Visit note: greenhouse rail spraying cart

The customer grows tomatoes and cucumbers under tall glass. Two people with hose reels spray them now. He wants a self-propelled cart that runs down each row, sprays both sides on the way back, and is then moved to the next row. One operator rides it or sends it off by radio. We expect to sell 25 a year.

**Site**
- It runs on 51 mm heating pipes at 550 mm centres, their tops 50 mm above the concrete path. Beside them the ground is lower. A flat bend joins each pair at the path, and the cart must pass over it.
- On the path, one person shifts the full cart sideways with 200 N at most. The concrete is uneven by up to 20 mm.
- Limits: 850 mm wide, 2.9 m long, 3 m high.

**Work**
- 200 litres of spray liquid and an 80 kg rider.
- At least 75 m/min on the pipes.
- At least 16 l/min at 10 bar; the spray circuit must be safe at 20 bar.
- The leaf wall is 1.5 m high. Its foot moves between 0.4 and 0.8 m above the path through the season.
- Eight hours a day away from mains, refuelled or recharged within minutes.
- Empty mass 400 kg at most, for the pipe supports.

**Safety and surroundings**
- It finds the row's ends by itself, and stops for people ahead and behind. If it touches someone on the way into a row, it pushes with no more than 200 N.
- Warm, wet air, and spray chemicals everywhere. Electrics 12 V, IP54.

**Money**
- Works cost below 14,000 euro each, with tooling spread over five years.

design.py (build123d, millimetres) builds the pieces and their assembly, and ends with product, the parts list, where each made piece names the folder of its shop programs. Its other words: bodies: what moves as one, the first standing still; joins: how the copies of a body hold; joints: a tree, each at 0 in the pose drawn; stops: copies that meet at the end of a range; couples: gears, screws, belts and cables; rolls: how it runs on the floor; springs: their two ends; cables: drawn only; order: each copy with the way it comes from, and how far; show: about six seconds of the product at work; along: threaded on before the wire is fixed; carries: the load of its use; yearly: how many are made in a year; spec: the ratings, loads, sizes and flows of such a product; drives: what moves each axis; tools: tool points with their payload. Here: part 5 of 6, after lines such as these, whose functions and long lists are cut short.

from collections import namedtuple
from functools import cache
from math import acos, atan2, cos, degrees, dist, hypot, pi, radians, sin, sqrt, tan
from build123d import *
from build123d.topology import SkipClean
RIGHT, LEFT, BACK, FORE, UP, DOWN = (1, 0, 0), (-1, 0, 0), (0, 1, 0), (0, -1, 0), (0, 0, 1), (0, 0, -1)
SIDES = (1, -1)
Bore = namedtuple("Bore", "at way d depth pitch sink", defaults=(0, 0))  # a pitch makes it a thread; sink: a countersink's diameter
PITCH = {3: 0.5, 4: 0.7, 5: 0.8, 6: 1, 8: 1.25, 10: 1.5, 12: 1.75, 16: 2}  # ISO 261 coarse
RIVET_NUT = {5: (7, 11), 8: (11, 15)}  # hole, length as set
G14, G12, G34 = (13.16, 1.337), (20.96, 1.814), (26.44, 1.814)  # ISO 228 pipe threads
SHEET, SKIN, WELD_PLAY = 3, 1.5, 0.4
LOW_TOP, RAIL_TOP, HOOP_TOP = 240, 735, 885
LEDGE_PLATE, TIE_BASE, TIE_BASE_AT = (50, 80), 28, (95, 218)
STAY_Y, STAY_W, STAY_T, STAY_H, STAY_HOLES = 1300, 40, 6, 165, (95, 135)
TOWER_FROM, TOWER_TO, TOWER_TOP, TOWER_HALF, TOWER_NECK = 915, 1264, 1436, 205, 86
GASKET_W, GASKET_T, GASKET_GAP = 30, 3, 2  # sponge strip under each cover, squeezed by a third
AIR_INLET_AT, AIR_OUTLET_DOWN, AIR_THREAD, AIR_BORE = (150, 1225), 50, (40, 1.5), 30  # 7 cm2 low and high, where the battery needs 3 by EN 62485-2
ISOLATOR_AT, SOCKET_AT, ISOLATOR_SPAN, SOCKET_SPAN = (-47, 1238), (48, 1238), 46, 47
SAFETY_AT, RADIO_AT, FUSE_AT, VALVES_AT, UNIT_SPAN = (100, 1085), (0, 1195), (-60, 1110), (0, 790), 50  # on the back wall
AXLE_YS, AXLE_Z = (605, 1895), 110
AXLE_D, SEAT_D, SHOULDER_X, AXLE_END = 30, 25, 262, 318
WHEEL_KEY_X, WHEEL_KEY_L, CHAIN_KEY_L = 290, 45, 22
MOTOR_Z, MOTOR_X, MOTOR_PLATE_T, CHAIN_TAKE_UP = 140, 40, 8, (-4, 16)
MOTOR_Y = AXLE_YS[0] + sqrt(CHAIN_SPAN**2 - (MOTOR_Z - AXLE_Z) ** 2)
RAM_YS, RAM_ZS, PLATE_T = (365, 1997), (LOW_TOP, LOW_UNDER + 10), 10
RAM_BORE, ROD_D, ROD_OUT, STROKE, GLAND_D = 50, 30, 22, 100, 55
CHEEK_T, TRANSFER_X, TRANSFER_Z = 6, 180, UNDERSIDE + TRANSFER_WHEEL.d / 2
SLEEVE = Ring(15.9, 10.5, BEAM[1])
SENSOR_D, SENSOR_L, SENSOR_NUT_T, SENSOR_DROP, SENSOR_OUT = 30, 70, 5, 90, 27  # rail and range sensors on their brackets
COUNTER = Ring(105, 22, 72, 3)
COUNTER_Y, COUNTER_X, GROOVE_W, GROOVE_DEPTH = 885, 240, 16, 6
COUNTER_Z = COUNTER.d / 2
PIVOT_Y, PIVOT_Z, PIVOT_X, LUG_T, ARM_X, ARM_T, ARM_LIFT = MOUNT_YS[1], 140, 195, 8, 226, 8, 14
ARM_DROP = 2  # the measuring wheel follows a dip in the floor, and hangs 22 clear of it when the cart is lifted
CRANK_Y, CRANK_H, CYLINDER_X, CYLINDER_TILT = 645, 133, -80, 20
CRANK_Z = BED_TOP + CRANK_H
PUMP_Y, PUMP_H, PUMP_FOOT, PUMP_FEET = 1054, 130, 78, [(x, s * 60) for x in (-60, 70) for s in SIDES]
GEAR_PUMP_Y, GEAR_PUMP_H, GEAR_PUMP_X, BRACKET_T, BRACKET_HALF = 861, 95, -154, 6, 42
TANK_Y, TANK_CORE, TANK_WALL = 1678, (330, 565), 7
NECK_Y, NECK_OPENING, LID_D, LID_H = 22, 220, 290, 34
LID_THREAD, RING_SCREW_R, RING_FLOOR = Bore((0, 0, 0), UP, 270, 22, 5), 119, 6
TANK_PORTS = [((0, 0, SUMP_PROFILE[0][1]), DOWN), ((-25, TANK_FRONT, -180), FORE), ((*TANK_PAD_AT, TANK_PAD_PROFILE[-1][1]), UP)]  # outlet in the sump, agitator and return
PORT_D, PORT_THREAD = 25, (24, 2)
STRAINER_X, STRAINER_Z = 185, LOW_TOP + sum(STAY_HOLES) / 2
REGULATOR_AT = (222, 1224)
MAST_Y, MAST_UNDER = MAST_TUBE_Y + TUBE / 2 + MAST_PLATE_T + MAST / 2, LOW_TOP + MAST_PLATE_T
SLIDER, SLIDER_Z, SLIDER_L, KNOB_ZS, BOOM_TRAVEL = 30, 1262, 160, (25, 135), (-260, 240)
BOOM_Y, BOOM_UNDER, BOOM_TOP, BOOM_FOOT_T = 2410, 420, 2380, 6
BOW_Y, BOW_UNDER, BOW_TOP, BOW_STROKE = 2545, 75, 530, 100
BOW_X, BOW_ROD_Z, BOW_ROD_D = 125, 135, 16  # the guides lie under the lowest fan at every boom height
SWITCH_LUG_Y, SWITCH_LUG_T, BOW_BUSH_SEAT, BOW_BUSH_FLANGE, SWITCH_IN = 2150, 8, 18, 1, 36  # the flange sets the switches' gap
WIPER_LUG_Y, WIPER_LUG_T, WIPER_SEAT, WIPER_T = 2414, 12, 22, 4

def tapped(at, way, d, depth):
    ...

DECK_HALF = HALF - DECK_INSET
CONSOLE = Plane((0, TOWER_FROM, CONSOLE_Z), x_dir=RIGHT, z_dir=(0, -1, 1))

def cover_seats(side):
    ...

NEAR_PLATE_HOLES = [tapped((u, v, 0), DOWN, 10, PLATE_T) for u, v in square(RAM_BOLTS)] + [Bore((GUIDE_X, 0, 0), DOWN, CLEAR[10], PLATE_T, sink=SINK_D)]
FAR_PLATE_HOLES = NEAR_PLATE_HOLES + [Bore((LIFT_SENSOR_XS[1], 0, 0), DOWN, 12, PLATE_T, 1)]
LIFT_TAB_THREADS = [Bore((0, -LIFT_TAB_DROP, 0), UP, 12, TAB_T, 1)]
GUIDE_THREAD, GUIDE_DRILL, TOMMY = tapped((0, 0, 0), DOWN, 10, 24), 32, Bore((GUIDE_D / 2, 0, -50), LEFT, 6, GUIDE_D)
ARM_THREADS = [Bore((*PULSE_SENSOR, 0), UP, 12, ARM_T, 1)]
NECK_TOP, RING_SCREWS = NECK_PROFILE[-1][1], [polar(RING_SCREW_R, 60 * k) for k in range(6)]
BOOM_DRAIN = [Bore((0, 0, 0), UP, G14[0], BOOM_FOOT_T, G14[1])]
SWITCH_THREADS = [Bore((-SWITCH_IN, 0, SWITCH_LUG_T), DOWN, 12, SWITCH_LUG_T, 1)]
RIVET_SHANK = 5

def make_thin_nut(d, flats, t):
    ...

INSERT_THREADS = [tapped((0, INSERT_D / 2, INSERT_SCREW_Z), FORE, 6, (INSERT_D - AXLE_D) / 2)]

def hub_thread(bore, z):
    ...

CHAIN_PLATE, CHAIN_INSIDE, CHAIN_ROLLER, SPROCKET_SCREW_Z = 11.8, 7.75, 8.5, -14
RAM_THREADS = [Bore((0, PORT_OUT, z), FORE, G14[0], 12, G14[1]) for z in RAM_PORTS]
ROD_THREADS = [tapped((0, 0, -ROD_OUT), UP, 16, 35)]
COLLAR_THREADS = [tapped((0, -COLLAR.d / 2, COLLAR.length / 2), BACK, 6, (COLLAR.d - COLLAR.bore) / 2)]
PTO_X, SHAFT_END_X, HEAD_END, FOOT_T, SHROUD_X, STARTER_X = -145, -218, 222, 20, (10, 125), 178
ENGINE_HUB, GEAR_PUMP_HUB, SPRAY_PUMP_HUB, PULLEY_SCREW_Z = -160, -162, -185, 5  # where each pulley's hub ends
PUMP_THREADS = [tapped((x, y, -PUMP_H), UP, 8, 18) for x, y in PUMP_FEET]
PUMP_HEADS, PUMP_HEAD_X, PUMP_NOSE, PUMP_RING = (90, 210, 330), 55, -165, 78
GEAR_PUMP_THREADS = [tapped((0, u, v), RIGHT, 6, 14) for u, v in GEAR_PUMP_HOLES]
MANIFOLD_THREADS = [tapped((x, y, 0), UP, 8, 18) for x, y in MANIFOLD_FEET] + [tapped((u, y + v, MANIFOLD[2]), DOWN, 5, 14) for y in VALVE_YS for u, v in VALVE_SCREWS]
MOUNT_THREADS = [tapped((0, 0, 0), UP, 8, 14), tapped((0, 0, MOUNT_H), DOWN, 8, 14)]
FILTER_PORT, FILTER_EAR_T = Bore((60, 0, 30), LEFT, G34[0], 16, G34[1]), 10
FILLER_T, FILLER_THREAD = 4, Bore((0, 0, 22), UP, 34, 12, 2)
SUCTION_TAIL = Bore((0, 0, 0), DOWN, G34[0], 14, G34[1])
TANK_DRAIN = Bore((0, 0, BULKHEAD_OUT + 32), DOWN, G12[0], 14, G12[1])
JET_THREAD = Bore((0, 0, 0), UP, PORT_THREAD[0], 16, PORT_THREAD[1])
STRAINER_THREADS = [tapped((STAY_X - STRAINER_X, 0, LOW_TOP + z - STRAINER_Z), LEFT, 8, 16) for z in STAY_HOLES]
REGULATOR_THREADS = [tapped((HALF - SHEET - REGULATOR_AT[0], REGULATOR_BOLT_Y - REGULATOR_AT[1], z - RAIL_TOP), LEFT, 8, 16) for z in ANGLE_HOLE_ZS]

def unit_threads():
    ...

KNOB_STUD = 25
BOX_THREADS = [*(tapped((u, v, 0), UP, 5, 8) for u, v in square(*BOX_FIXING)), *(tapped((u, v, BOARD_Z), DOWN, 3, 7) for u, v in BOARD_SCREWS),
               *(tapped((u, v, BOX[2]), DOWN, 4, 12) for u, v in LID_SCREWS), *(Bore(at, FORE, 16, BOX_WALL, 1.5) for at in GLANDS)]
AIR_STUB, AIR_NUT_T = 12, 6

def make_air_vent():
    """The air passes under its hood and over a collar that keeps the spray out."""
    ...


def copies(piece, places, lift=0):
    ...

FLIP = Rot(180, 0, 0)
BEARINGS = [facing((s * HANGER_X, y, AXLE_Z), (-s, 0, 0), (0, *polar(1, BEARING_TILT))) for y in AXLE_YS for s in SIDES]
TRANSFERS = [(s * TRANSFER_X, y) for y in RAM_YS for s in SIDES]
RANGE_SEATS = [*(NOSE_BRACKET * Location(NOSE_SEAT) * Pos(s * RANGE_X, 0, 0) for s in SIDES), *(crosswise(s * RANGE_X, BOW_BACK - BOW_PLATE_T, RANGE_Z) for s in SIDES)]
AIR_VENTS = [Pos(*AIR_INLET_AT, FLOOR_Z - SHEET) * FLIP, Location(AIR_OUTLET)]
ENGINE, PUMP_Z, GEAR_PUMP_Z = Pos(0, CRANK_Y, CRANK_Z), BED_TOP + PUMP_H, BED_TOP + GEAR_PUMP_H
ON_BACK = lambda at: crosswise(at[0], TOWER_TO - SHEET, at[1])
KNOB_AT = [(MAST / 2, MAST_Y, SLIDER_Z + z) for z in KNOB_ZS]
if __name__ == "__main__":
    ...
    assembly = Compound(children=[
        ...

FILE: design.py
        *copies(make_air_vent(), AIR_VENTS),  # Air vent
        *copies(make_thin_nut(AIR_THREAD[0], 46, AIR_NUT_T), [place * FLIP for place in AIR_VENTS], SHEET),  # Vent nut
    ])


# ---------------------------------------------------------------- product
STEEL, STAINLESS = "mild steel S235", "stainless steel 304"
BLUE, SLATE, BLACK, ZINC = "#1b62b4 paint", "#41627a paint", "#141416 paint", "zinc steel"


def made(material, finish, *names):
    return {name: {"folder": name.lower().replace(" ", "_"), "material": material, "finish": finish} for name in names}


def threads(holes, male=False):
    return [{"male": male, "d": h.d, "pitch": h.pitch, "from": list(h.at), "to": list(Vector(h.at) + Vector(h.way) * h.depth)} for h in holes if h.pitch]


def stud(d, pitch, z0, z1):
    return [{"male": True, "d": d, "pitch": pitch, "from": [0, 0, z0], "to": [0, 0, z1]}]


def collar(d, pitch, length):
    return threads([Bore((0, 0, 0), UP, d, length, pitch)])


def bought(name, finish, grams, taps=(), **more):
    return {"bought": name, "finish": finish, "grams": grams, **({"threads": taps} if taps else {}), **more}


def standard(name, *pieces, **more):
    return {piece: {"bought": name, **more} for piece in pieces}


ENGINE_UNIT = "petrol engine, four-stroke motor of 270 cm3, 6.3 kW at 3600 rpm, 19 N m, 12 V starter, start and run relays and 10 A charging coil"
MOTOR_UNIT = "hydraulic orbital motor 50 cm3, 57 N m at 80 bar, 25 mm keyed shaft, with speed sensor"
RAM_UNIT = "double-acting hydraulic cylinder, bore 50, rod 30, stroke 100, 80 bar, front flange"
PUMP_UNIT = "three-diaphragm spray pump 40 l/min, 20 bar, 600 rpm"
GEAR_PUMP_UNIT = "hydraulic gear pump 5 cm3 with belt bearing"
BEARING_UNIT = "flange bearing unit UCFL206, sealed"
BALL_UNIT = "BEARING 6001-2RS"
BEACON_UNIT = "signal tower 70 mm, 12 V, amber LED lamp 3 W and sounder 1 W"
DISPLAY_UNIT = "CAN display 4.3 inch with keys, 12 V 3 W, IP67"
ISOLATOR_UNIT = "battery isolator switch 12 V 250 A"
STRAINER_UNIT = "suction strainer 100 l/min with shut-off valve"
FILLER_UNIT = "filler breather with three-hole flange and gasket"
WHEEL_UNIT = "transport wheel 100 x 38, nylon on two sealed stainless ball bearings, for a 10 mm bolt, 350 kg"
INDUCTIVE_12 = "inductive proximity sensor M12 x 1, 12 V, 4 mm, IP67"

PIECES = {
    **made(STEEL, BLUE, "Right rail", "Left rail", "Nose bar", "Nose corner", "Cross tube", "Mount tube", "Rear tube", "Post", "Upper rail", "Tail block", "Tail cap", "Rail cap", "Crush sleeve", "Gusset",
           "Mast tube", "Tank tube", "Hoop post", "Slim post", "Hoop stub", "Hoop slope", "Hoop bar", "Right angle", "Left angle", "Fork loop", "Wheel guard", "Strainer stay",
           "Handrail", "Saddle", "Tower shell", "Tower back", "Tower floor", "Cover tab", "Near hanger", "Far hanger", "Motor plate", "Near ram plate", "Far ram plate",
           "Sensor tab", "Sensor bracket", "Arm shelf", "Pivot lug", "Wheel hub", "Wheel drum", "Wheel web", "Wheel flange", "Wheel disc", "End washer",
           "Carrier beam", "Carrier cheek", "Measuring arm", "Pivot boss", "Spring seat", "Cradle tube", "Tank bearer", "Cradle stub", "Bearer cap", "Valve shelf",
           "Ledge plate", "Nose bracket", "Outrigger", "Switch lug", "Wiper lug", "Gas stay"),
    **made(STEEL, SLATE, "Subframe", "Subframe end", "Guard lug", "Guard rim", "Guard plate", "Guard floor", "Guard back", "Jack lug", "Pump bracket"),
    "Guard tab": {"folder": "cover_tab", "material": STEEL, "finish": SLATE},
    **made(STEEL, BLACK, "Oil tank base", "Oil tank shell", "Oil tank back", "Oil baffle", "Gauge pad", "Oil tank lid", "Oil boss"),
    **made(STEEL, ZINC, "Rod spacer", "Pulse disc", "Battery strap", "Bow yoke"),
    **made("steel C45", ZINC, "Axle"),
    **made(STAINLESS, "stainless steel", "Shield", "Right cover", "Left cover", "Mast post", "Mast plate", "Boom sleeve", "Knob boss", "Boom arm", "Boom pipe", "Boom cap",
           "Nozzle boss", "Near guide rod", "Far guide rod", "Pivot sleeve", "Distance ring", "Bearing tube", "Arm spring", "Boom foot", "Tail pipe", "Bearing sleeve",
           "Bow rod", "Bow bar", "Bow flank", "Bow post", "Bow plate", "Bow spring"),
    "Bow cap": {"folder": "boom_cap", "material": STAINLESS, "finish": "stainless steel"},
    **made("aluminium 5052-H32", "aluminium", "Deck"),
    **made("phosphor bronze", "bronze", "Guide bush", "Arm bush"),
    **made("acetal (POM)", "#26241f plastic", "Measuring wheel"),
    **made("HDPE", "#dc4216 plastic", "Spray tank"),
    **made("FR4", "green", "Controller board"),
    # screws and set screws without a nylon-insert nut are set with medium thread lock, except in plastics
    **standard("ISO7380 M5x10", "Box screw", "Unit screw", "Guard screw", "Shelf screw", finish="stainless steel"),
    **standard("ISO7380 M5x12", "Cover screw", finish="stainless steel"),
    **standard("ISO7380 M5x16", "Deck screw", "Shield screw", finish="stainless steel"),
    **standard("ISO4762 M5x12", "Stop screw", finish="stainless steel"),
    **standard("ISO4762 M5x60", "Spray valve bolt", finish="stainless steel"),
    **standard("ISO7380 M8x16", "Bow screw", finish="stainless steel"),
    **standard("ISO7380 M4x16", "Panel screw", "Beacon screw", finish="stainless steel"),
    **standard("ISO7380 M4x20", "Lid screw", finish="stainless steel"),
    **standard("ISO7380 M8x16", "Regulator screw", finish="blackened steel"),
    **standard("ISO7380 M8x16", "Angle screw", finish=BLUE),
    **standard("ISO7045 M3x6", "Board screw"),
    **standard("ISO7045 M4x10", "Filler screw", finish=ZINC),
    **standard("TAPPING 3.5x9.5", "Tail pipe screw", finish="stainless steel"),
    **standard("TAPPING 3.5x13", "Disc screw", "Ring screw"),
    **standard("ISO4762 M5x60", "Valve screw"),
    **standard("ISO10642 M10x30", "Guide screw", finish=ZINC),  # class 10.9
    **standard("ISO10642 M10x50", "Wheel screw", finish=ZINC),
    **standard("ISO4026 M6x6", "Insert screw"),
    **standard("ISO4026 M6x6", "Collar screw", finish="stainless steel"),
    **standard("ISO4026 M6x10", "Sprocket screw", "Pulley screw"),
    **standard("ISO4017 M6x16", "Oil pump bolt", "Guard bolt", "Guard back bolt", finish=ZINC),
    **standard("ISO4017 M6x16", "Strap bolt", finish="stainless steel"),
    **standard("ISO4017 M8x16", "Subframe bolt", "Strainer bolt", finish=ZINC),
    **standard("ISO4017 M8x20", "Filter bolt", "Bow bolt", finish="stainless steel"),
    **standard("ISO4017 M8x20", "Oil tank bolt", "Foot bolt", "Cooler bolt", finish=ZINC),
    **standard("ISO4017 M8x25", "Bracket bolt", finish=ZINC),
    **standard("ISO4017 M8x25", "Mast bolt", finish="stainless steel"),
    **standard("ISO4017 M8x60", "Mount bolt", finish=ZINC),
    **standard("ISO4017 M8x70", "Jack screw", finish=ZINC),
    **standard("ISO4017 M8x130", "Spring rod", finish=ZINC),
    **standard("ISO4017 M10x12", "Wheel guard bolt", finish=BLUE),
    **standard("ISO4017 M10x20", "Side bolt", finish=ZINC),
    **standard("ISO4017 M10x30", "Ram bolt", finish="stainless steel"),
    **standard("ISO4017 M10x40", "Engine bolt", finish=ZINC),
    **standard("ISO4017 M10x70", "Pivot bolt", finish=ZINC),
    **standard("ISO4017 M12x30", "Bearing bolt", finish=ZINC),
    **standard("ISO4017 M12x40", "Motor bolt", finish=ZINC),
    **standard("ISO4017 M12x110", "Wheel bolt", finish=ZINC),
    **standard("ISO4017 M16x60", "Far rod bolt", finish=ZINC),
    **standard("ISO4017 M16x100", "Near rod bolt", finish=ZINC),
    **standard("ISO10511 M4", "Panel nut", "Beacon nut", finish="stainless steel"),
    **standard("ISO7040 M6", "Strap nut", finish="stainless steel"),
    **standard("ISO7040 M6", "Guard back nut", finish=ZINC),
    **standard("ISO7040 M8", "Bracket nut", "Oil tank nut", "Angle nut", finish=ZINC),
    **standard("ISO7040 M10", "Pivot nut", "Engine nut", "Side nut", finish=ZINC),
    **standard("ISO7040 M12", "Motor nut", "Wheel nut", finish=ZINC),
    **standard("ISO4032 M8", "Spring rod nut", "Jack nut", finish=ZINC),
    **standard("ISO4032 M10", "Wheel guard nut", finish=ZINC),
    **standard("ISO7089 M10", "Ram washer", finish="stainless steel"),
    **standard("ISO7089 M8", "Subframe washer", "Foot washer", "Bracket washer", "Oil tank washer", finish=ZINC),
    **standard("ISO7089 M8", "Mast washer", finish="stainless steel"),
    **standard("ISO7089 M12", "Bearing washer", "Motor washer", finish=ZINC),
    "Outer ring": bought(BALL_UNIT, "steel", 15),
    "Inner ring": bought(BALL_UNIT, "steel", 7),
    **standard("GLAND M16", "Cable gland"),
    **{f"{size} rivet nut": bought(f"knurled blind rivet nut M{d} with thin rim, stainless A2", "stainless steel", grams, threads([tapped((0, 0, -RIVET_SHANK), DOWN, d, RIVET_NUT[d][1] - RIVET_SHANK)]), set=True)
       for size, d, grams in (("Small", 5, 2), ("Large", 8, 5))},
    "Hose tie": bought("cable tie 200 x 4.8, black nylon", "#18181a plastic", 1, material="PA6", flexible=True),
    "Tie base": bought(f"self-adhesive cable tie base {TIE_BASE} x {TIE_BASE}, black nylon", "#18181a plastic", 2, material="PA6"),
    "Wheel key": bought(f"parallel key DIN 6885 A 8 x 7 x {WHEEL_KEY_L}", "steel", 19),
    "Sprocket key": bought(f"parallel key DIN 6885 A 8 x 7 x {CHAIN_KEY_L}", "steel", 9),
    "Bearing housing": bought(BEARING_UNIT, "#2b4f80 paint", 750),
    "Bearing insert": bought(BEARING_UNIT, "steel", 200, threads(INSERT_THREADS)),
    "Drive motor": bought(MOTOR_UNIT, BLACK, 5000),
    "Motor shaft": bought(MOTOR_UNIT, "steel", 600),
    "Axle sprocket": bought("sprocket 08B-1, 20 teeth, bore 30 with keyway", "blackened steel", 480, threads(hub_thread(AXLE_D, SPROCKET_SCREW_Z))),
    "Motor sprocket": bought("sprocket 08B-1, 20 teeth, bore 25 with keyway", "blackened steel", 480, threads(hub_thread(25, SPROCKET_SCREW_Z))),
    "Chain": bought("roller chain 08B-1, 12.7 mm pitch, 76 links", "blackened steel", 680),
    "Ram barrel": bought(RAM_UNIT, BLACK, 5200, threads(RAM_THREADS)),
    "Ram rod": bought(RAM_UNIT, "chrome", 1600, threads(ROD_THREADS)),
    "Ram elbow": bought("swivel hose elbow G1/4", ZINC, 70, stud(*G14, 0, -10)),
    "Ram adapter": bought("straight hose adapter G1/4", ZINC, 45, stud(*G14, 0, -10)),
    "Transfer wheel": bought(WHEEL_UNIT, "#e6e2d6 plastic", 330),
    "Wheel bush": bought(WHEEL_UNIT, "stainless steel", 75),
    "Feed elbow": bought("brass hose elbow G1/4", "brass", 70, stud(*G14, 0, -10)),
    "Lift sensor": bought(INDUCTIVE_12, "nickel", 30, stud(12, 1, 0, 44)),
    "Distance sensor": bought(INDUCTIVE_12, "nickel", 30, stud(12, 1, 0, 44)),
    "Bow switch": bought(INDUCTIVE_12, "nickel", 30, stud(12, 1, 0, 44)),
    "Rail sensor": bought("inductive proximity sensor M30 x 1.5, 12 V, 40 mm, IP67", "nickel", 150, stud(SENSOR_D, 1.5, 0, SENSOR_L - 6)),
    "Range sensor": bought("ultrasonic sensor M30 x 1.5, 12 V, normally closed output and sync input, 2.5 m, IP67", "nickel", 140, stud(SENSOR_D, 1.5, 0, SENSOR_L - 6)),
    **dict.fromkeys(("Sensor nut", "Switch nut", "Antenna nut", "Gas sensor nut"), bought("lock nut M12 x 1", "nickel", 5, collar(12, 1, 4))),
    **dict.fromkeys(("Rail sensor nut", "Range sensor nut"), bought("lock nut M30 x 1.5", "nickel", 17, collar(SENSOR_D, 1.5, SENSOR_NUT_T))),
    "Bow bush": bought("dry-running polymer flanged bush 16 x 18 x 8", "#3a3a3c plastic", 1, material="acetal (POM)"),
    "Front bush": bought("dry-running polymer bush 16 x 22 x 8", "#3a3a3c plastic", 2, material="acetal (POM)"),
    "Bow wiper": bought("press-in rod wiper 16 x 22 x 4", "black rubber", 1, material="rubber NBR"),
    "Bow collar": bought("set collar DIN 705 A 16, stainless A2", "stainless steel", 38, threads(COLLAR_THREADS)),
    "Rubber mount": bought("anti-vibration mount 40 x 50, M8 both ends", "black rubber", 120, threads(MOUNT_THREADS)),
    "Engine block": bought(ENGINE_UNIT, "aluminium", 19500),
    "Rocker cover": bought(ENGINE_UNIT, ZINC, 250),
    "Fan shroud": bought(ENGINE_UNIT, "#a8161f paint", 3200),
    "Air cleaner": bought(ENGINE_UNIT, "#18181a plastic", 800),
    "Muffler": bought(ENGINE_UNIT, BLACK, 2200),
    "Fuel tank": bought(ENGINE_UNIT, "#dedbd0 paint", 1700),
    "Fuel cap": bought(ENGINE_UNIT, "chrome", 120),
    "Crankshaft": bought(ENGINE_UNIT, "steel", 720),
    "Engine pulley": bought("V-belt pulley SPZ 63, three grooves, bore 25", "blackened steel", 750, threads(hub_thread(25, PULLEY_SCREW_Z))),
    "Oil pump pulley": bought("V-belt pulley SPZ 63, bore 15", "blackened steel", 450, threads(hub_thread(15, PULLEY_SCREW_Z))),
    "Spray pump pulley": bought("V-belt pulley SPZ 315, bore 25", "blackened steel", 3600, threads(hub_thread(25, PULLEY_SCREW_Z))),
    "Oil pump belt": bought("V-belt XPZ 637", "black rubber", 45, material="rubber"),
    "Spray pump belt": bought("V-belt XPZ 1450", "black rubber", 100, material="rubber"),
    "Spray pump case": bought(PUMP_UNIT, "aluminium", 6000, threads(PUMP_THREADS)),
    "Spray pump heads": bought(PUMP_UNIT, "#202022 plastic", 3300),
    "Spray pump shaft": bought(PUMP_UNIT, "steel", 670),
    "Oil pump": bought(GEAR_PUMP_UNIT, "aluminium", 1500, threads(GEAR_PUMP_THREADS)),
    "Oil pump shaft": bought(GEAR_PUMP_UNIT, "steel", 130),
    "Manifold": bought("two-station size 6 manifold with 80 bar relief, bypass compensator, counterbalance and pilot check valves, lift throttles and a bypass cock", "aluminium", 2600, threads(MANIFOLD_THREADS)),
    "Lift valve": bought("4/3 solenoid valve, size 6, 12 V 2.2 A", "#2a2d31 paint", 1900),
    "Travel valve": bought("4/3 proportional solenoid valve, size 6, 12 V 1.8 A", "#2a2d31 paint", 2000),
    "Oil cooler": bought("air-blast oil cooler 30 W/K with guarded fan 12 V 24 W, thermostat and bypass", "#2a2d31 paint", 2400),
    "Oil filter": bought("tank-top return filter G3/4, 25 micron, with its seal", "aluminium", 1100, threads([FILTER_PORT])),
    "Return elbow": bought("swivel elbow G3/4 with swept hose end", ZINC, 380, threads([FILTER_PORT._replace(at=(0, 0, 0), depth=14)], True)),
    "Filler neck": bought(FILLER_UNIT, "chrome", 70, threads([FILLER_THREAD], True)),
    "Breather": bought(FILLER_UNIT, "chrome", 70, threads([FILLER_THREAD])),
    "Level gauge": bought("oil level gauge with thermometer, 76 mm centres", "#18181a plastic", 90),
    "Banjo bolt": bought("hollow bolt M10 x 1 x 32 with seals", ZINC, 25, stud(10, 1, 0, -32)),
    "Oil strainer": bought("screw-in suction strainer G3/4, 125 micron, with tail for 19 mm hose", ZINC, 190, threads([SUCTION_TAIL], True)),
    "Drain plug": bought("magnetic drain plug G3/4 with seal", ZINC, 110, threads([SUCTION_TAIL], True)),
    "Lid ring": bought("threaded mounting ring with gasket for a 290 mm tank lid", "#18181a plastic", 300, threads([LID_THREAD], True)),
    "Tank lid": bought("vented screw lid 290 mm", "#6c7078 plastic", 520, threads([LID_THREAD])),
    "Outlet tee": bought("brass bulkhead tee M24 x 2 with gasket, 25 mm hose tail and G1/2 port", "brass", 270, stud(*PORT_THREAD, 0, -20) + threads([TANK_DRAIN])),
    "Tank cock": bought("brass ball cock G1/2", "brass", 170, stud(*G12, 0, -12)),
    "Boom cock": bought("brass ball cock G1/4, 25 bar", "brass", 55, stud(*G14, 0, -BOOM_FOOT_T)),
    "Agitator": bought("venturi tank agitator M24 x 2 with 5 mm jet", "#18181a plastic", 60, threads([JET_THREAD])),
    "Bulkhead elbow": bought("brass bulkhead elbow M24 x 2 with gasket and 12 mm hose tail", "brass", 190, stud(*PORT_THREAD, 0, -20)),
    "Bulkhead nut": bought("bulkhead nut M24 x 2", "brass", 45, collar(*PORT_THREAD, 8)),
    "Strainer": bought(STRAINER_UNIT, "#18181a plastic", 900, threads(STRAINER_THREADS)),
    "Strainer cap": bought(STRAINER_UNIT, "#e0b312 plastic", 70),
    "Regulator": bought("brass pressure regulator 20 bar with return", "brass", 1700, threads(REGULATOR_THREADS)),
    "Spray valves": bought("two solenoid spray valves 12 V 1.5 A, with gauge and pressure transducer", "#3a3a3c plastic", 1500),
    "Nozzle": bought("double anti-drip nozzle holder G1/4, 80 degree ceramic flat jet 1.6 l/min at 10 bar", "brass", 120, stud(*G14, 0, -9)),
    "Star knob": bought("star knob 50 mm with stainless stud M8 x 25", "#18181a plastic", 45, stud(8, PITCH[8], 0, KNOB_STUD)),
    "Display": bought(DISPLAY_UNIT, "#2c2d33 plastic", 290, stud(52, 1.5, 0, -22)),
    "Screen": bought(DISPLAY_UNIT, "#7d838c plastic", 20),
    "Display nut": bought("ring nut M52 x 1.5", "#18181a plastic", 20, collar(52, 1.5, 10)),
    "Start button": bought("sealed push button 22 mm, blue, two contacts, IP67", "#3f7fd8 plastic", 35, stud(22, 1, 0, -18)),
    "Button nut": bought("lock nut M22 x 1", "nickel", 8, collar(22, 1, 5)),
    "Stop ring": bought("legend ring for an emergency stop", "#e2cf2a plastic", 3),
    "Emergency stop button": bought("emergency stop mushroom button 40 mm, turn to release, IP66", "#c4141c plastic", 45, stud(22, 1, 0, -18)),
    "Contact block": bought("contact block, two poles, with ring nut", "#18181a plastic", 35, collar(22, 1, 20)),
    "Isolator": bought(ISOLATOR_UNIT, "#18181a plastic", 220),
    "Isolator handle": bought(ISOLATOR_UNIT, "#c4141c plastic", 50),
    "Charging socket": bought("IEC 60309 low-voltage socket 16 A with flap", "#7b6690 plastic", 110),
    "Beacon foot": bought(BEACON_UNIT, "#18181a plastic", 45),
    "Beacon stalk": bought(BEACON_UNIT, "aluminium", 40),
    "Beacon base": bought(BEACON_UNIT, "#18181a plastic", 70),
    "Beacon lamp": bought(BEACON_UNIT, "#e8620c plastic", 90),
    "Beacon sounder": bought(BEACON_UNIT, "#18181a plastic", 130),
    "Antenna": bought("whip antenna 433 MHz", "#18181a plastic", 80, stud(12, 1, 0, -14)),
    "Gas sensor": bought("carbon monoxide sensor M12 x 1, 12 V 1 W, contact opens at 20 ppm or on a fault, IP65", "#dedbd0 plastic", 60, stud(12, 1, 0, -14)),
    "Battery": bought("sealed lead-acid battery 12 V 44 Ah", "#202022 plastic", 11500),
    "Control box": bought("polycarbonate enclosure 200 x 150 x 75, IP65, with vent and brass inserts", "#c9cbcc plastic", 380, threads(BOX_THREADS)),
    "Box lid": bought("clear lid with gasket for the 200 x 150 enclosure", "clear", 140),
    "Safety controller": bought("two-channel mobile safety controller, PL d, 8 to 32 V, 3 W, CAN, two counter inputs, monitored 4 A outputs, IP67", "aluminium", 450, threads(unit_threads())),
    "Radio receiver": bought("radio remote receiver 433 MHz with CAN, 12 V 1 W, IP65", "#55585c plastic", 250, threads(unit_threads())),
    "Fuse box": bought("sealed fuse box, 3 A, 5 A, 7.5 A, 10 A and 15 A blade fuses", "#18181a plastic", 160, threads(unit_threads())),
    "Distribution box": bought("M12 distribution box, eight sockets with two lines of 4 A each, IP67", "#e2cf2a plastic", 130, threads(unit_threads())),
    "Cable entry": bought("membrane cable entry grommet for a 56 mm hole, IP65", "black rubber", 22, material="rubber EPDM"),
    "Air vent": bought("hooded cabinet vent M40 x 1.5 with gasket, 7 cm2 open, IP55", "#c9cbcc plastic", 30, stud(*AIR_THREAD, 0, -AIR_STUB)),
    "Vent nut": bought("lock nut M40 x 1.5, polyamide", "#c9cbcc plastic", 5, collar(*AIR_THREAD, AIR_NUT_T)),
    "Hose grommet": bought("rubber grommet for a 40 mm hole", "black rubber", 7, material="rubber NBR"),
    **dict.fromkeys(("Right gasket", "Left gasket"), bought(f"self-adhesive closed-cell EPDM foam strip {GASKET_W} x {GASKET_T}", "black rubber", 22, material="foam")),
    "Beacon grommet": bought("rubber grommet for a 16 mm hole", "black rubber", 2, material="rubber EPDM"),
    "Strap pad": bought("self-adhesive rubber pad 110 x 26 x 4", "black rubber", 14, material="rubber EPDM"),
}
for name, taps in (("Near ram plate", threads(NEAR_PLATE_HOLES)), ("Far ram plate", threads(FAR_PLATE_HOLES)),
                   ("Sensor tab", threads(LIFT_TAB_THREADS)), ("Measuring arm", threads(ARM_THREADS)), ("Boom foot", threads(BOOM_DRAIN)), ("Switch lug", threads(SWITCH_THREADS)),
                   *((rod, threads([GUIDE_THREAD])) for rod in ("Near guide rod", "Far guide rod"))):
    PIECES[name]["threads"] = taps


def n(name, *numbers):
    """Copies by number: n("Post", 1, 3), or n("Post", range(1, 5))."""
    return [f"{name}-{k}" for item in numbers or (1,) for k in (item if isinstance(item, range) else (item,))]


def all_of(name, count):
    return n(name, range(1, count + 1))


def ones(*names, number=1):
    return [f"{name}-{number}" for name in names]


def welds(pieces, *onto):
    """MAG fillet welds on steel, TIG on stainless."""
    return [[piece, other, "weld"] for piece in ([pieces] if isinstance(pieces, str) else pieces) for other in onto]


def put(pieces, way=None, travel=0, **more):
    return {"put": [pieces] if isinstance(pieces, str) else pieces, **({"from": list(way), "travel": travel} if way else {}), **more}


def group(name, *steps):
    return {"group": name, "steps": list(steps)}


def out(place, way=UP):
    """Which way a placed piece's own axis points."""
    return [round(v, 4) for v in (place * Pos(way)).position - place.position]


RAILS, ANGLES, WHEEL_PARTS = ones("Right rail", "Left rail"), ones("Right angle", "Left angle"), ("Wheel hub", "Wheel drum", "Wheel web", "Wheel flange", "Wheel disc")
JOINS = [
    *welds(n("Cross tube", 1, 2, 3) + n("Mount tube", 1, 2) + ones("Rear tube", "Far ram plate"), *RAILS),
    *welds("Near ram plate-1", "Cross tube-1", "Mount tube-1"), *welds("Far ram plate-1", "Rear tube-1"), *welds("Sensor tab-1", "Near ram plate-1"),
    *welds(n("Near hanger", 1, 2), "Mount tube-1", "Cross tube-2"), *welds(n("Far hanger", 1, 2), "Far ram plate-1"),
    *welds(ones("Motor plate", "Arm shelf"), "Cross tube-2", "Mount tube-2"), *welds(n("Pivot lug", 1, 2), "Mount tube-2"),
    *welds("Nose bracket-1", "Nose bar-1"), *welds("Jack lug-3", "Motor plate-1"), *welds("Cradle tube-1", *n("Post", 1, 2), *n("Tank bearer", 1, 2)),
    *welds(n("Sensor bracket", 1, 2) + ones("Slim post", "Valve shelf"), RAILS[1]), *welds(ones("Strainer stay", "Hoop post"), RAILS[0]),
    *welds("Hoop stub-1", "Slim post-1"), *welds(["Hoop stub-1", ANGLES[1]], "Hoop slope-2"), *welds(["Hoop post-1", ANGLES[0]], "Hoop slope-1"),

    *welds(n("Hoop slope", 1, 2) + n("Handrail", 1, 2) + ["Gas stay-1"], "Hoop bar-1"), *welds("Mast tube-1", *n("Upper rail", 1, 2)),
    *welds(ones("Tank tube", "Saddle", "Tower shell"), *ANGLES), *welds(ones("Saddle", "Tower back", "Tower floor") + n("Handrail", 1, 2), "Tower shell-1"),
    *welds(ones("Tank tube", "Tower floor") + n("Cover tab", 5, 10), "Tower back-1"), *welds(n("Cover tab", range(1, 5), range(6, 10)), "Tower shell-1"),
    *welds(n("Cover tab", range(11, 15)), "Tower floor-1"), *welds("Gauge pad-1", "Oil tank shell-1"),
    *(join for k, rail in enumerate(RAILS, 1) for join in (
        *welds(f"Nose corner-{k}", rail, "Nose bar-1"), *welds(ones("Fork loop", "Wheel guard", "Tail cap", number=k), rail),
        *welds(n("Post", k, k + 2), rail, f"Upper rail-{k}"), *welds(n("Tail block", k, k + 2) + n("Gusset", k), f"Post-{k + 2}"),
        *welds(ones("Cradle stub", "Bearer cap", number=k), f"Tank bearer-{k}"), *welds(f"Cradle stub-{k}", f"Post-{k + 2}"), *welds(f"Ledge plate-{k}", "Tank tube-1", ANGLES[k - 1]),
        *welds(ones("Switch lug", "Wiper lug", number=k) + n("Bearer cap", k + 2, k + 4) + ones("Rear tube", "Far ram plate"), f"Outrigger-{k}"),
        *welds(ones("Bow flank", "Bow post", number=k), "Bow bar-1"), *welds(["Bow plate-1", f"Bow cap-{k}"], f"Bow post-{k}"), *welds(f"Bow cap-{k + 2}", f"Bow flank-{k}"),
        *welds(ones("Gusset", "Tail cap", number=k), f"Tail block-{k}"), *welds(f"Tail cap-{k + 2}", f"Tail block-{k + 2}", f"Upper rail-{k}"),
        *welds([ANGLES[k - 1], f"Rail cap-{k}"], f"Upper rail-{k}"), *welds(n("Crush sleeve", 2 * k - 1, 2 * k), f"Mount tube-{k}"), *welds(n("Carrier cheek", range(4 * k - 3, 4 * k + 1)), f"Carrier beam-{k}"))),
    *(join for k in range(1, 5) for join in (*welds(ones("Wheel web", "Wheel flange", number=k), f"Wheel hub-{k}", f"Wheel drum-{k}"), *welds(f"Wheel disc-{k}", f"Wheel hub-{k}"))),
    *welds(ones("Pivot boss", "Spring seat"), "Measuring arm-1"), *welds(n("Subframe end", 1, 2) + n("Guard lug", 1, 2) + n("Jack lug", 1, 2), "Subframe-1"),
    *welds("Guard plate-1", "Guard rim-1", "Guard floor-1"), *welds("Guard floor-1", "Guard rim-1"), *welds("Guard tab-1", "Guard back-1"),
    *welds(ones("Oil tank shell", "Oil tank back", "Oil baffle") + n("Oil boss", 1, 2), "Oil tank base-1"), *welds(ones("Oil tank back", "Oil tank lid"), "Oil tank shell-1"), *welds("Oil tank lid-1", "Oil tank back-1"),
    *welds(n("Mast plate", 1, 2) + ["Boom cap-2"], "Mast post-1"), *welds(n("Knob boss", 1, 2) + ["Boom arm-1"], "Boom sleeve-1"),
    *welds(ones("Boom arm", "Boom cap", "Boom foot") + all_of("Nozzle boss", 13), "Boom pipe-1"),
    *([bush, seat, "press"] for bush, seat in zip(n("Guide bush", 1, 2) + ["Arm bush-1"], ("Carrier beam-1", "Carrier beam-2", "Pivot boss-1"))),
    *([nut, tube, "crimp"] for nut, tube in zip(all_of("Small rivet nut", 14) + all_of("Large rivet nut", 6), (
        *(tube for rail in RAILS for tube in ("Nose bar-1", rail, rail)), *ones("Hoop bar", "Hoop bar", "Hoop stub", "Hoop post", "Mast post", "Mast post", "Tower back", "Tower back"),
        *ones("Rear tube", "Rear tube", "Mast tube", "Mast tube", "Left rail", "Left rail")))),
    *([f"{piece}-{k}", f"{lug}-{k}", "press"] for piece, lug in (("Bow bush", "Switch lug"), ("Front bush", "Wiper lug"), ("Bow wiper", "Wiper lug")) for k in (1, 2)),
    *([tie, "Boom arm-1", "tie"] for tie in n("Hose tie", 1, 2)),
    *([ring, "Measuring wheel-1", "press"] for ring in n("Outer ring", 1, 2)),
    *(["Spray tank-1", rail, "rests"] for rail in n("Tank bearer", 1, 2) + n("Upper rail", 1, 2) + ["Mast tube-1"]),
    *([f"{side} gasket-1", f"{side} cover-1", "glue"] for side in ("Right", "Left")), ["Hose grommet-1", "Subframe-1", "snap"],
    ["Cable entry-1", "Tower floor-1", "snap"], ["Beacon grommet-1", "Tower shell-1", "snap"], ["Strap pad-1", "Battery strap-1", "glue"], ["Tie base-1", "Rear tube-1", "glue"],
]


def axle_body(k):
    pair = (2 * k - 1, 2 * k)
    return n("Axle", k) + [copy for name in (*WHEEL_PARTS, "Wheel key", "End washer", "Wheel screw", "Bearing insert", "Insert screw") for copy in n(name, *pair)]


def carrier_body(k):
    pair = (2 * k - 1, 2 * k)
    return ones("Ram rod", "Carrier beam", "Guide bush", number=k) + n("Carrier cheek", range(4 * k - 3, 4 * k + 1)) + [copy for name in ("Wheel bush", "Pivot bolt", "Pivot nut") for copy in n(name, *pair)]


BODIES = {
    "frame": ["Right rail-1"],
    "near axle": axle_body(1) + ones("Sprocket key", "Axle sprocket", "Sprocket screw"),
    "far axle": axle_body(2),
    "motor shaft": ["Motor shaft-1", "Motor sprocket-1", "Sprocket screw-2"],
    "near carrier": carrier_body(1) + ones("Rod spacer", "Near rod bolt"),
    "far carrier": carrier_body(2) + ["Far rod bolt-1"],
    **{f"transfer wheel {k}": n("Transfer wheel", k) for k in range(1, 5)},
    "measuring arm": ones("Measuring arm", "Pivot boss", "Spring seat", "Bearing tube", "Wheel bolt", "Wheel nut", "Distance sensor", "Arm bush") + ["Sensor nut-3"] + n("Inner ring", 1, 2) + n("Distance ring", 1, 2),
    "measuring wheel": ones("Measuring wheel", "Pulse disc") + all_of("Disc screw", 3) + n("Outer ring", 1, 2),
    "crankshaft": ones("Crankshaft", "Engine pulley", "Pulley screw"),
    "oil pump shaft": ["Oil pump shaft-1", "Oil pump pulley-1", "Pulley screw-2"],
    "spray pump shaft": ["Spray pump shaft-1", "Spray pump pulley-1", "Pulley screw-3"],
    "boom": ones("Boom sleeve", "Boom arm", "Boom pipe", "Boom cap", "Boom foot", "Boom cock", "Feed elbow") + n("Hose tie", 1, 2) + n("Knob boss", 1, 2) + all_of("Nozzle boss", 13) + all_of("Nozzle", 12),
    "bow": ones("Bow bar", "Bow plate", "Bow yoke") + all_of("Bow cap", 4) + n("Range sensor", 3, 4) + n("Range sensor nut", range(5, 9))
    + [copy for name in ("Bow flank", "Bow post", "Bow rod", "Bow screw", "Bow bolt", "Bow collar", "Collar screw") for copy in n(name, 1, 2)],
    "lower knob": ["Star knob-1"],
    "upper knob": ["Star knob-2"],
    "tank lid": ["Tank lid-1"],
    "isolator handle": ["Isolator handle-1"],
}


def joint(name, kind, on, moves, at, axis, **more):
    return {"name": name, "type": kind, "on": on, "moves": moves, "at": list(at), "axis": list(axis), **more}


KNOBS = ("lower knob", "upper knob")
JOINTS = [
    *(joint(name, "hinge", "frame", name, (0, y, AXLE_Z), LEFT) for name, y in zip(("near axle", "far axle"), AXLE_YS)),
    joint("drive motor", "hinge", "frame", "motor shaft", (MOTOR_X, MOTOR_Y, MOTOR_Z), LEFT),
    *(joint(f"{end} lift", "slide", "frame", f"{end} carrier", (0, y, z), DOWN, range=[0, STROKE]) for end, y, z in zip(("near", "far"), RAM_YS, RAM_ZS)),
    *(joint(f"transfer wheel {k}", "hinge", "near carrier" if k < 3 else "far carrier", f"transfer wheel {k}", (x, y, TRANSFER_Z), BACK) for k, (x, y) in enumerate(TRANSFERS, 1)),
    joint("measuring arm", "hinge", "frame", "measuring arm", (PIVOT_X + SLEEVE.length / 2, PIVOT_Y, PIVOT_Z), LEFT, range=[-ARM_DROP, ARM_LIFT]),  # it hangs on its lower stop when the rams lift the cart
    joint("measuring wheel", "hinge", "measuring arm", "measuring wheel", (COUNTER_X + COUNTER.length / 2, COUNTER_Y, COUNTER_Z), LEFT),
    joint("engine", "hinge", "frame", "crankshaft", (PTO_X, CRANK_Y, CRANK_Z), LEFT),
    joint("oil pump", "hinge", "frame", "oil pump shaft", (GEAR_PUMP_X, GEAR_PUMP_Y, GEAR_PUMP_Z), LEFT),
    joint("spray pump", "hinge", "frame", "spray pump shaft", (PUMP_NOSE, PUMP_Y, PUMP_Z), LEFT),
    joint("boom height", "slide", "frame", "boom", (0, MAST_Y, SLIDER_Z + SLIDER_L / 2), UP, range=list(BOOM_TRAVEL), after=dict.fromkeys(KNOBS, 360), holds_by=["Star knob-2", "Mast post-1"]),
    *(joint(knob, "screw", "boom", knob, at, RIGHT, pitch=PITCH[8], range=[0, 3700], comes_out=True) for knob, at in zip(KNOBS, KNOB_AT)),
    joint("bumper", "slide", "frame", "bow", (0, (SWITCH_LUG_Y + WIPER_LUG_Y) / 2, BOW_ROD_Z), FORE, range=[0, BOW_STROKE]),
    joint("tank lid", "screw", "frame", "tank lid", (0, TANK_Y + NECK_Y, RAIL_TOP + NECK_TOP), UP, pitch=LID_THREAD.pitch, range=[0, 1700], comes_out=True),
    joint("isolator", "hinge", "frame", "isolator handle", (ISOLATOR_AT[0], TOWER_FROM, ISOLATOR_AT[1]), FORE, range=[0, 90], holds_by=ones("Isolator handle", "Isolator")),
]


def wheel_steps(k):
    way = RIGHT if k % 2 else LEFT
    return [group(f"wheel {k}", put(f"Wheel hub-{k}"), put(f"Wheel web-{k}", way, 120), put(f"Wheel drum-{k}", way, 160), put(f"Wheel flange-{k}", way, 80), put(f"Wheel disc-{k}", way, 40)),
            put(ones("Bearing housing", "Bearing insert", number=k), way, 240), put(f"Insert screw-{k}", out(BEARINGS[k - 1], BACK), 60), put(f"Wheel key-{k}", UP, 80),
            put(f"@wheel {k}", way, 160), put(f"End washer-{k}", way, 40), put(f"Wheel screw-{k}", way, 80)]


def carrier_steps(k):
    pair, cheeks = (2 * k - 1, 2 * k), range(4 * k - 3, 4 * k + 1)
    return group(f"carrier {k}", put(f"Carrier beam-{k}"), put(n("Carrier cheek", *cheeks[::2]), BACK, 40), put(n("Carrier cheek", *cheeks[1::2]), FORE, 40), put(f"Guide bush-{k}", UP, 60),
                 *(put(ones("Transfer wheel", "Wheel bush", number=i), DOWN, 120) for i in pair),
                 put(n("Pivot bolt", *pair), FORE, 100), put(n("Pivot nut", *pair), BACK, 40))


def ram_steps(k):
    return group(f"ram {k}", put(ones("Ram barrel", "Ram rod", number=k)), put(ones("Ram adapter", "Ram elbow", number=k), BACK if k == 1 else FORE, 60))


def through_the_neck(piece, port, half=0):
    """From the inside of a port; half is half the length that lies along the tank."""
    at, way = TANK_PORTS[port]
    return put(piece, path=[list(Vector(way) * -60), [-at[0], NECK_Y - at[1] + 60 * way[1] - half, 0], [0, 0, 900]])


def jack_steps(k):
    return [group(f"jack {k}", put(f"Jack screw-{k}"), put(f"Jack nut-{k}", BACK, 50)), put(f"@jack {k}", FORE, 35)]


ENGINE_PARTS = ones("Engine block", "Rocker cover", "Fan shroud", "Air cleaner", "Muffler", "Fuel tank", "Fuel cap", "Crankshaft")
ON_SLOPE, UNDER_SLOPE = list(CONSOLE.z_dir), list(-CONSOLE.z_dir)
ORDER = [
    # the frame is welded and coated
    put(RAILS), put(n("Cross tube", 1, 2, 3) + n("Mount tube", 1, 2) + ["Rear tube-1"], UP, 80), put(n("Nose corner", 1, 2), UP, 80), put("Nose bar-1", UP, 80),
    put(ones("Near ram plate", "Far ram plate", "Motor plate") + n("Near hanger", 1, 2), UP, 220),
    put(ones("Arm shelf", "Sensor tab") + n("Far hanger", 1, 2) + n("Pivot lug", 1, 2) + n("Sensor bracket", 1, 2) + ["Nose bracket-1"] + n("Fork loop", 1, 2), DOWN, 200), put("Jack lug-3", LEFT, 40), put("Valve shelf-1", UP, 80),
    put("Wheel guard-1", RIGHT, 120), put("Wheel guard-2", LEFT, 120),
    *(group(f"outrigger {k}", put(f"Outrigger-{k}"), put(ones("Switch lug", "Wiper lug", number=k), DOWN, 40), put(f"Bearer cap-{k + 2}", BACK, 30), put(f"Bearer cap-{k + 4}", FORE, 30)) for k in (1, 2)),
    put("@outrigger 1", DOWN, 200), put("@outrigger 2", DOWN, 200),
    put(all_of("Post", 4) + ones("Hoop post", "Slim post", "Strainer stay"), UP, 100),
    *(group(f"bearer {k}", put(f"Tank bearer-{k}"), put(f"Cradle stub-{k}", way, 40), put(f"Bearer cap-{k}", BACK, 30)) for k, way in enumerate((RIGHT, LEFT), 1)),
    put("Cradle tube-1", UP, 300), put("@bearer 1", UP, 300), put("@bearer 2", UP, 300), put(n("Upper rail", 1, 2) + ["Hoop stub-1"], UP, 100), put("Mast tube-1", UP, 80),
    put(n("Crush sleeve", range(1, 5)), UP, 70), put(n("Rail cap", 1, 2), FORE, 30),
    put(all_of("Tail block", 4), BACK, 140), put(n("Gusset", 1, 2), BACK, 140), put(all_of("Tail cap", 4), BACK, 60),
    put(n("Hoop slope", 1, 2), FORE, 80), put("Hoop bar-1", FORE, 80), put(ANGLES, UP, 300), put("Tank tube-1", DOWN, 100), put(n("Ledge plate", 1, 2), UP, 60),
    put("Saddle-1", UP, 150), put("Tower shell-1", UP, 200), put("Tower back-1", BACK, 100), put("Tower floor-1", RIGHT, 560),
    put(n("Cover tab", range(1, 6)), RIGHT, 260), put(n("Cover tab", range(6, 11)), LEFT, 260), put(n("Cover tab", range(11, 15)), DOWN, 60), put(n("Handrail", 1, 2), UP, 400), put("Gas stay-1", UP, 60),
    # rivet nuts, vents, guide rods and deck
    put(n("Small rivet nut", range(1, 7)) + n("Large rivet nut", 1, 2, 5, 6), UP, 30), put(n("Small rivet nut", range(7, 11), 13, 14), FORE, 30), put(n("Large rivet nut", 3, 4), BACK, 30),
    put(n("Angle screw", 1, 2) + ["Wheel guard bolt-1"], RIGHT, 30), put(n("Angle nut", 1, 2) + n("Wheel guard nut", 1), LEFT, 30), put("Wheel guard bolt-2", LEFT, 30), put("Wheel guard nut-2", RIGHT, 30),
    put("Shelf screw-1", path=[[0, 0, 100], [200, 0, 0]]), put("Tie base-1", FORE, 30),
    put("Air vent-1", path=[[0, 0, -50], [400, 0, 0]]), put("Vent nut-1", path=[[0, 0, 30], [300, 0, 0]]), put("Air vent-2", out(AIR_VENTS[1]), 40), put("Vent nut-2", path=[out(AIR_VENTS[1], (0, 0, -40)), [300, 0, 0]]),
    put(ones("Near guide rod", "Far guide rod"), DOWN, 60), put("Guide screw-1", path=[[0, 0, 50], [0, -500, 0]]), put("Guide screw-2", UP, 700),
    put("Deck-1", turn={"at": [DECK_HALF, 0, LOW_TOP], "axis": list(BACK), "angle": 30}, path=[[-46, 0, 0], [0, -600, 0]]),
    # running gear
    group("near axle", put("Axle-1"), put("Sprocket key-1", UP, 60), put("Axle sprocket-1", RIGHT, 300), put("Sprocket screw-1", DOWN, 60), *wheel_steps(1), *wheel_steps(2)),
    group("far axle", put("Axle-2"), *wheel_steps(3), *wheel_steps(4)),
    put("@near axle", DOWN, 240), put("@far axle", DOWN, 240),
    *(put(n(name, *numbers), way, 40) for name in ("Bearing sleeve", "Bearing washer", "Bearing bolt") for numbers, way in (((1, 2, 5, 6), LEFT), ((3, 4, 7, 8), RIGHT))),
    put(ones("Drive motor", "Motor shaft"), path=[[-70, 0, 0], [0, 0, -200]]), put(n("Motor washer", 1, 2), RIGHT, 60), put(n("Motor bolt", 1, 2), path=[[60, 0, 0], [0, -60, 0], [0, 0, -200]]),
    put(n("Motor nut", 1, 2), path=[[-22, 0, 0], [0, -60, 0], [0, 0, -200]]),
    put("Motor sprocket-1", RIGHT, 50), put("Sprocket screw-2", DOWN, 80), put("Chain-1", in_place="threaded"), *jack_steps(3),
    group("measuring wheel", put("Measuring wheel-1"), put(ones("Outer ring", "Inner ring"), LEFT, 30), put("Bearing tube-1", RIGHT, 90), put(ones("Outer ring", "Inner ring", number=2), RIGHT, 30),
          put("Pulse disc-1", LEFT, 30), put(all_of("Disc screw", 3), LEFT, 30), put("Distance ring-2", RIGHT, 30), put("Wheel bolt-1", RIGHT, 140), put("Distance ring-1", LEFT, 60)),
    group("measuring arm", put("Measuring arm-1"), put(ones("Pivot boss", "Spring seat"), LEFT, 60), put("Arm bush-1", LEFT, 60), put("Pivot sleeve-1", LEFT, 60),
          put("@measuring wheel", RIGHT, 60), put("Wheel nut-1", LEFT, 40), put("Distance sensor-1", LEFT, 40), put("Sensor nut-3", LEFT, 60),
          put("Spring rod-1", DOWN, 160), *(put(f"Spring rod nut-{k}", UP, 130) for k in (1, 2, 3)), put("Arm spring-1", UP, 150)),
    put("@measuring arm", DOWN, 200), put("Pivot bolt-5", LEFT, 80), put("Pivot nut-5", RIGHT, 100), put("Spring rod nut-4", UP, 80),
    # sensors and bumper
    put(n("Rail sensor", 1, 2), DOWN, 100), put(n("Rail sensor nut", 1, 3), path=[[0, 0, 42], [-100, 0, 0]]), put(n("Rail sensor nut", 2, 4), DOWN, 80),
    put(n("Range sensor", 1, 2), out(RANGE_SEATS[0]), 100), put(n("Range sensor nut", 1, 3), out(RANGE_SEATS[0]), 100), put(n("Range sensor nut", 2, 4), path=[out(RANGE_SEATS[0], (0, 0, -20)), [0, 0, -100]]),
    put(n("Bow bush", 1, 2) + n("Front bush", 1, 2), FORE, 20), put(n("Bow wiper", 1, 2) + n("Bow switch", 1, 2), BACK, 30), put(n("Switch nut", 1, 2), BACK, 60),
    group("bow", put("Bow bar-1"), put(n("Bow flank", 1, 2), FORE, 40), put(n("Bow post", 1, 2), UP, 40), put(n("Bow cap", 1, 2), UP, 30), put(n("Bow cap", 3, 4) + ["Bow plate-1"], FORE, 40),
          put(n("Bow rod", 1, 2) + n("Range sensor", 3, 4), FORE, 60), put(n("Range sensor nut", 5, 7), FORE, 80), put(n("Bow screw", 1, 2) + n("Range sensor nut", 6, 8), BACK, 40)),
    put(n("Bow spring", 1, 2), DOWN, 80), put(n("Bow collar", 1, 2), DOWN, 80),  # held between the lugs while the rods are pushed through
    put("@bow", BACK, 320), put("Bow yoke-1", DOWN, 80), put(n("Bow bolt", 1, 2), FORE, 40), put(n("Collar screw", 1, 2), DOWN, 30),
    # valve block and cooler
    group("valve block", put("Manifold-1"), put(ones("Lift valve", "Travel valve"), UP, 80), put(all_of("Valve screw", 8), UP, 100)),
    put("@valve block", path=[[0, 0, 25], [0, 70, 0], [-400, 0, 0]]), put(n("Foot washer", 5, 6), DOWN, 60), put(n("Foot bolt", 5, 6), DOWN, 60),
    put("Oil cooler-1", LEFT, 150), put(n("Cooler bolt", 1, 2), UP, 40),
    # far lift, mast and spray tank
    ram_steps(2), put("@ram 2", path=[[0, 0, 40], [0, -300, 0], [0, 0, 700]]), put(n("Ram washer", range(5, 9)), UP, 400), put(n("Ram bolt", range(5, 9)), UP, 400),
    put("Lift sensor-2", UP, 400), put("Sensor nut-2", UP, 400),
    group("mast", put("Mast post-1"), put("Mast plate-1", DOWN, 40), put("Mast plate-2", FORE, 40), put("Boom cap-2", UP, 30), put(n("Small rivet nut", 11, 12), BACK, 30), put("Stop screw-1", BACK, 30)),
    put("@mast", BACK, 100), *(put(n(name, *pair), way, 40) for name in ("Mast washer", "Mast bolt") for pair, way in (((1, 2), UP), ((3, 4), BACK))),
    put("Spray valves-1", path=[[0, -30, 0], [0, 0, -200]]), put(n("Spray valve bolt", 1, 2), FORE, 100),
    group("spray tank", put("Spray tank-1"), put("Outlet tee-1", DOWN, 60), through_the_neck("Bulkhead nut-1", 0), put("Tank cock-1", DOWN, 40)), put("@spray tank", UP, 900),
    put("Bulkhead elbow-1", FORE, 1400), put("Bulkhead elbow-2", UP, 60), through_the_neck("Agitator-1", 1, 62), through_the_neck("Bulkhead nut-2", 2),
    put("Lid ring-1", UP, 80), put(all_of("Ring screw", 6), UP, 60), put("Tank lid-1", UP, 80),
    put("Regulator-1", path=[[-40, 0, 0], [0, 0, -150], [-700, 0, 0]]), put(n("Regulator screw", 1, 2), RIGHT, 40), put(ones("Strainer", "Strainer cap"), LEFT, 700), put(n("Strainer bolt", 1, 2), RIGHT, 80),
    # oil tank
    group("oil tank", put("Oil tank base-1"), put(n("Oil boss", 1, 2), DOWN, 40), put("Oil baffle-1", UP, 40), put("Oil tank shell-1", UP, 300), put("Gauge pad-1", BACK, 200), put("Oil tank back-1", BACK, 40), put("Oil tank lid-1", UP, 40),
          put("Level gauge-1", FORE, 40), put(n("Banjo bolt", 1, 2), FORE, 60)),
    put("@oil tank", path=[[0, 0, 26], [600, 0, 0]]), put(all_of("Oil tank washer", 4), UP, 40), put(all_of("Oil tank bolt", 4), UP, 40), put(all_of("Oil tank nut", 4), DOWN, 300), put(ones("Oil strainer", "Drain plug"), DOWN, 300),
    put(ones("Oil filter", "Filler neck"), UP, 500), put(n("Filter bolt", 1, 2) + all_of("Filler screw", 3), UP, 100), put("Breather-1", UP, 60), put("Return elbow-1", RIGHT, 30),
    # the tower is wired
    group("control box", put("Control box-1"), put("Controller board-1", UP, 90), put(all_of("Board screw", 4), UP, 90), put(all_of("Cable gland", 8), BACK, 40), put("Box lid-1", UP, 40), put(all_of("Lid screw", 4), UP, 40)),
    put("@control box", RIGHT, 300), put(all_of("Box screw", 4), DOWN, 80), put(ones("Cable entry", "Beacon grommet"), UP, 30),
    put("Safety controller-1", RIGHT, 300), put(ones("Radio receiver", "Fuse box"), path=[[0, -60, 0], [-400, 0, 0]]),
    put(n("Unit screw", range(1, 7)), path=[[0, 20, 0], [0, 0, 300]]),
    put(all_of("Distribution box", 3), DOWN, 200), put(n("Unit screw", range(7, 13)), LEFT, 40),
    put(ones("Display", "Screen"), ON_SLOPE, 60), put(ones("Start button", "Stop ring"), ON_SLOPE, 60), put("Emergency stop button-1", ON_SLOPE, 60),
    put(ones("Display nut", "Button nut", "Contact block"), UNDER_SLOPE, 55), put(ones("Isolator", "Isolator handle"), FORE, 120), put("Charging socket-1", FORE, 120), put(all_of("Panel screw", 6), FORE, 100), put(all_of("Panel nut", 6), path=[[0, 100, 0], [-400, 0, 0]]),
    put(ones("Beacon foot", "Beacon stalk", "Beacon base", "Beacon lamp", "Beacon sounder"), UP, 40), put(all_of("Beacon screw", 4), UP, 30), put(all_of("Beacon nut", 4), DOWN, 20), put("Antenna-1", UP, 40), put("Antenna nut-1", DOWN, 30),
    put("Gas sensor-1", FORE, 40), put("Gas sensor nut-1", BACK, 30),
    put("Battery-1", LEFT, 300), group("strap", put("Battery strap-1"), put("Strap pad-1", DOWN, 200)), put("@strap", path=[[0, 0, 24], [-300, 0, 0]]), put(n("Strap bolt", 1, 2), UP, 40), put(n("Strap nut", 1, 2), path=[[0, 0, -45], [-300, 0, 0]]),
    # the power unit is built on the bench and slid in under the hoop
    group("power unit", put("Subframe-1"), put(n("Subframe end", 1, 2), DOWN, 120), put(n("Guard lug", 1, 2), LEFT, 80), put(n("Jack lug", 1, 2), UP, 40),
          put(all_of("Rubber mount", 4), DOWN, 40), put(all_of("Subframe washer", 4), UP, 20), put(all_of("Subframe bolt", 4), UP, 25),
          put("Hose grommet-1", UP, 30), put("Side bolt-1", RIGHT, 40), put("Side nut-1", LEFT, 40), *jack_steps(1), *jack_steps(2),
          put(ENGINE_PARTS, UP, 100), put(all_of("Engine bolt", 4), DOWN, 120), put(n("Engine nut", 1, 3), path=[[0, 0, 20], [0, 30, 0], [300, 0, 0]]), put(n("Engine nut", 2, 4), path=[[0, 0, 20], [0, -300, 0]]),
          group("oil pump", put("Pump bracket-1"), put(n("Bracket bolt", 1, 2), UP, 150), put(ones("Oil pump", "Oil pump shaft"), RIGHT, 120), put(all_of("Oil pump bolt", 4), LEFT, 40)),
          put("@oil pump", UP, 300), put(n("Bracket washer", 1, 2), DOWN, 120), put(n("Bracket nut", 1, 2), DOWN, 120),
          put(ones("Spray pump case", "Spray pump heads", "Spray pump shaft"), UP, 300), put(all_of("Foot washer", 4), DOWN, 120), put(all_of("Foot bolt", 4), DOWN, 120),
          group("guard back", put("Guard back-1"), put("Guard tab-1", LEFT, 40)), put("@guard back", LEFT, 100), put(all_of("Guard back bolt", 3), LEFT, 40), put(all_of("Guard back nut", 3), RIGHT, 30),
          *(step for k, name in enumerate(("Engine pulley", "Oil pump pulley", "Spray pump pulley"), 1)
            for step in (group(name, put(f"{name}-1"), put(f"Pulley screw-{k}", DOWN, 200)), put(f"@{name}", LEFT, 100))),
          put(ones("Oil pump belt", "Spray pump belt"), in_place="wound"),  # endless belts, laid over the pulleys with the pumps slid in
          group("belt guard", put("Guard rim-1"), put("Guard floor-1", DOWN, 60), put("Guard plate-1", LEFT, 40)), put("@belt guard", LEFT, 120), put(n("Guard bolt", 1, 2) + ["Guard screw-1"], UP, 40)),
    put("@power unit", path=[[0, 0, 4], [0, -1400, 0]]), put(all_of("Mount bolt", 4), DOWN, 80), put(all_of("Deck screw", 6), UP, 30),
    put("Tail pipe-1", path=[[-19, 0, 0], [0, 0, -55], [-200, 0, 0]]), put("Tail pipe screw-1", UP, 20),
    # near lift and both wheel carriers
    ram_steps(1), put("@ram 1", path=[[0, 0, 26], [0, -500, 0]]), *(put(n(name, 2 - s, 3 - s), path=[[0, 0, 35], [s * 60, 0, 0], [0, -500, 0]]) for name in ("Ram washer", "Ram bolt") for s in SIDES),
    put("Lift sensor-1", BACK, 50), put("Sensor nut-1", BACK, 40),
    carrier_steps(1), carrier_steps(2), put("Rod spacer-1", DOWN, 200), put("@carrier 1", DOWN, 200), put("@carrier 2", DOWN, 200), put(ones("Near rod bolt", "Far rod bolt"), DOWN, 140),
    # boom
    group("boom", put("Boom pipe-1"), put("Boom foot-1", DOWN, 30), put("Boom cap-1", UP, 30), put(n("Nozzle boss", range(1, 7)), RIGHT, 30), put(n("Nozzle boss", range(7, 13)), LEFT, 30),
          put(["Nozzle boss-13", "Boom arm-1"], FORE, 60), put("Boom sleeve-1", FORE, 60), put(n("Knob boss", 1, 2), RIGHT, 30),
          put(n("Nozzle", range(1, 7)), RIGHT, 40), put(n("Nozzle", range(7, 13)), LEFT, 40), put("Feed elbow-1", FORE, 40), put("Boom cock-1", DOWN, 30)),
    put("@boom", UP, 460), put("Stop screw-2", BACK, 30), put(n("Star knob", 1, 2), RIGHT, 50), put(n("Hose tie", 1, 2), in_place="tied"),
    # covers
    put("Shield-1", FORE, 60), put(all_of("Shield screw", 4), FORE, 30),
    *(step for side, way, inward in (("Right", RIGHT, LEFT), ("Left", LEFT, RIGHT))
      for step in (group(f"{side} cover", put(f"{side} cover-1"), put(f"{side} gasket-1", inward, 160)), put(f"@{side} cover", way, 200))),
    *(put(f"Cover screw-{k}", out(seat), 40) for k, seat in enumerate(cover_seats(1) + cover_seats(-1), 1)),
]


def cable(d, finish, *corners, ease=8, stiff=0):
    """A hose or lead round its corners, bent at up to ease diameters and straight for stiff at both ends; a fourth item names a moving body."""
    spots, bodies = [Vector(c[:3]) for c in corners], [(*c[3:], "frame")[0] for c in corners]
    runs = [b - a for a, b in zip(spots, spots[1:])]
    turns = [0, *(tan(radians(a.get_angle(b)) / 2) for a, b in zip(runs, runs[1:])), 0]
    room = [(run.length - stiff * (k in (0, len(runs) - 1))) / max(a + b, 0.01) for k, (run, a, b) in enumerate(zip(runs, turns, turns[1:]))]
    back = [0, *(turn * min(a, b, ease * d) for turn, a, b in zip(turns[1:], room, room[1:])), 0]
    through = []
    for k, run in enumerate(runs):
        way = run.normalized()
        ends = [(bodies[k], spots[k] + way * back[k]), (bodies[k + 1], spots[k + 1] - way * back[k + 1])]
        apart = (ends[1][1] - ends[0][1]).length > 1
        through += [[body, [round(v, 1) for v in at], [round(v, 3) for v in way]] for body, at in (ends if apart else [ends[k > 0]])]
    return {"d": d, "finish": finish, "through": through}


def oil_hose(d, *corners):
    """Compact wire-braid hose, EN 857: R75 at d12 and R85 at d14, with 40 of nut and ferrule at each end."""
    return cable(d, HOSE, *corners, stiff=40)


def tail(place, at, way, length, *body):
    """A port of a placed piece, and the corner that lies straight ahead of it."""
    return [(*(place * Pos(Vector(at) + Vector(way) * step)).position, *body) for step in (0, length)]


def to(*port):
    return tail(*port)[::-1]


HOSE, RED, GREY = "black rubber", "#b81c1c plastic", "#3c3c40 plastic"
GEAR_PUMP, SPRAY_PUMP = Pos(GEAR_PUMP_X, GEAR_PUMP_Y, GEAR_PUMP_Z), Pos(0, PUMP_Y, PUMP_Z)
STRAINER, REGULATOR, SPRAY_VALVES = Pos(STRAINER_X, STAY_Y, STRAINER_Z), Pos(*REGULATOR_AT, RAIL_TOP), ON_BACK(VALVES_AT)
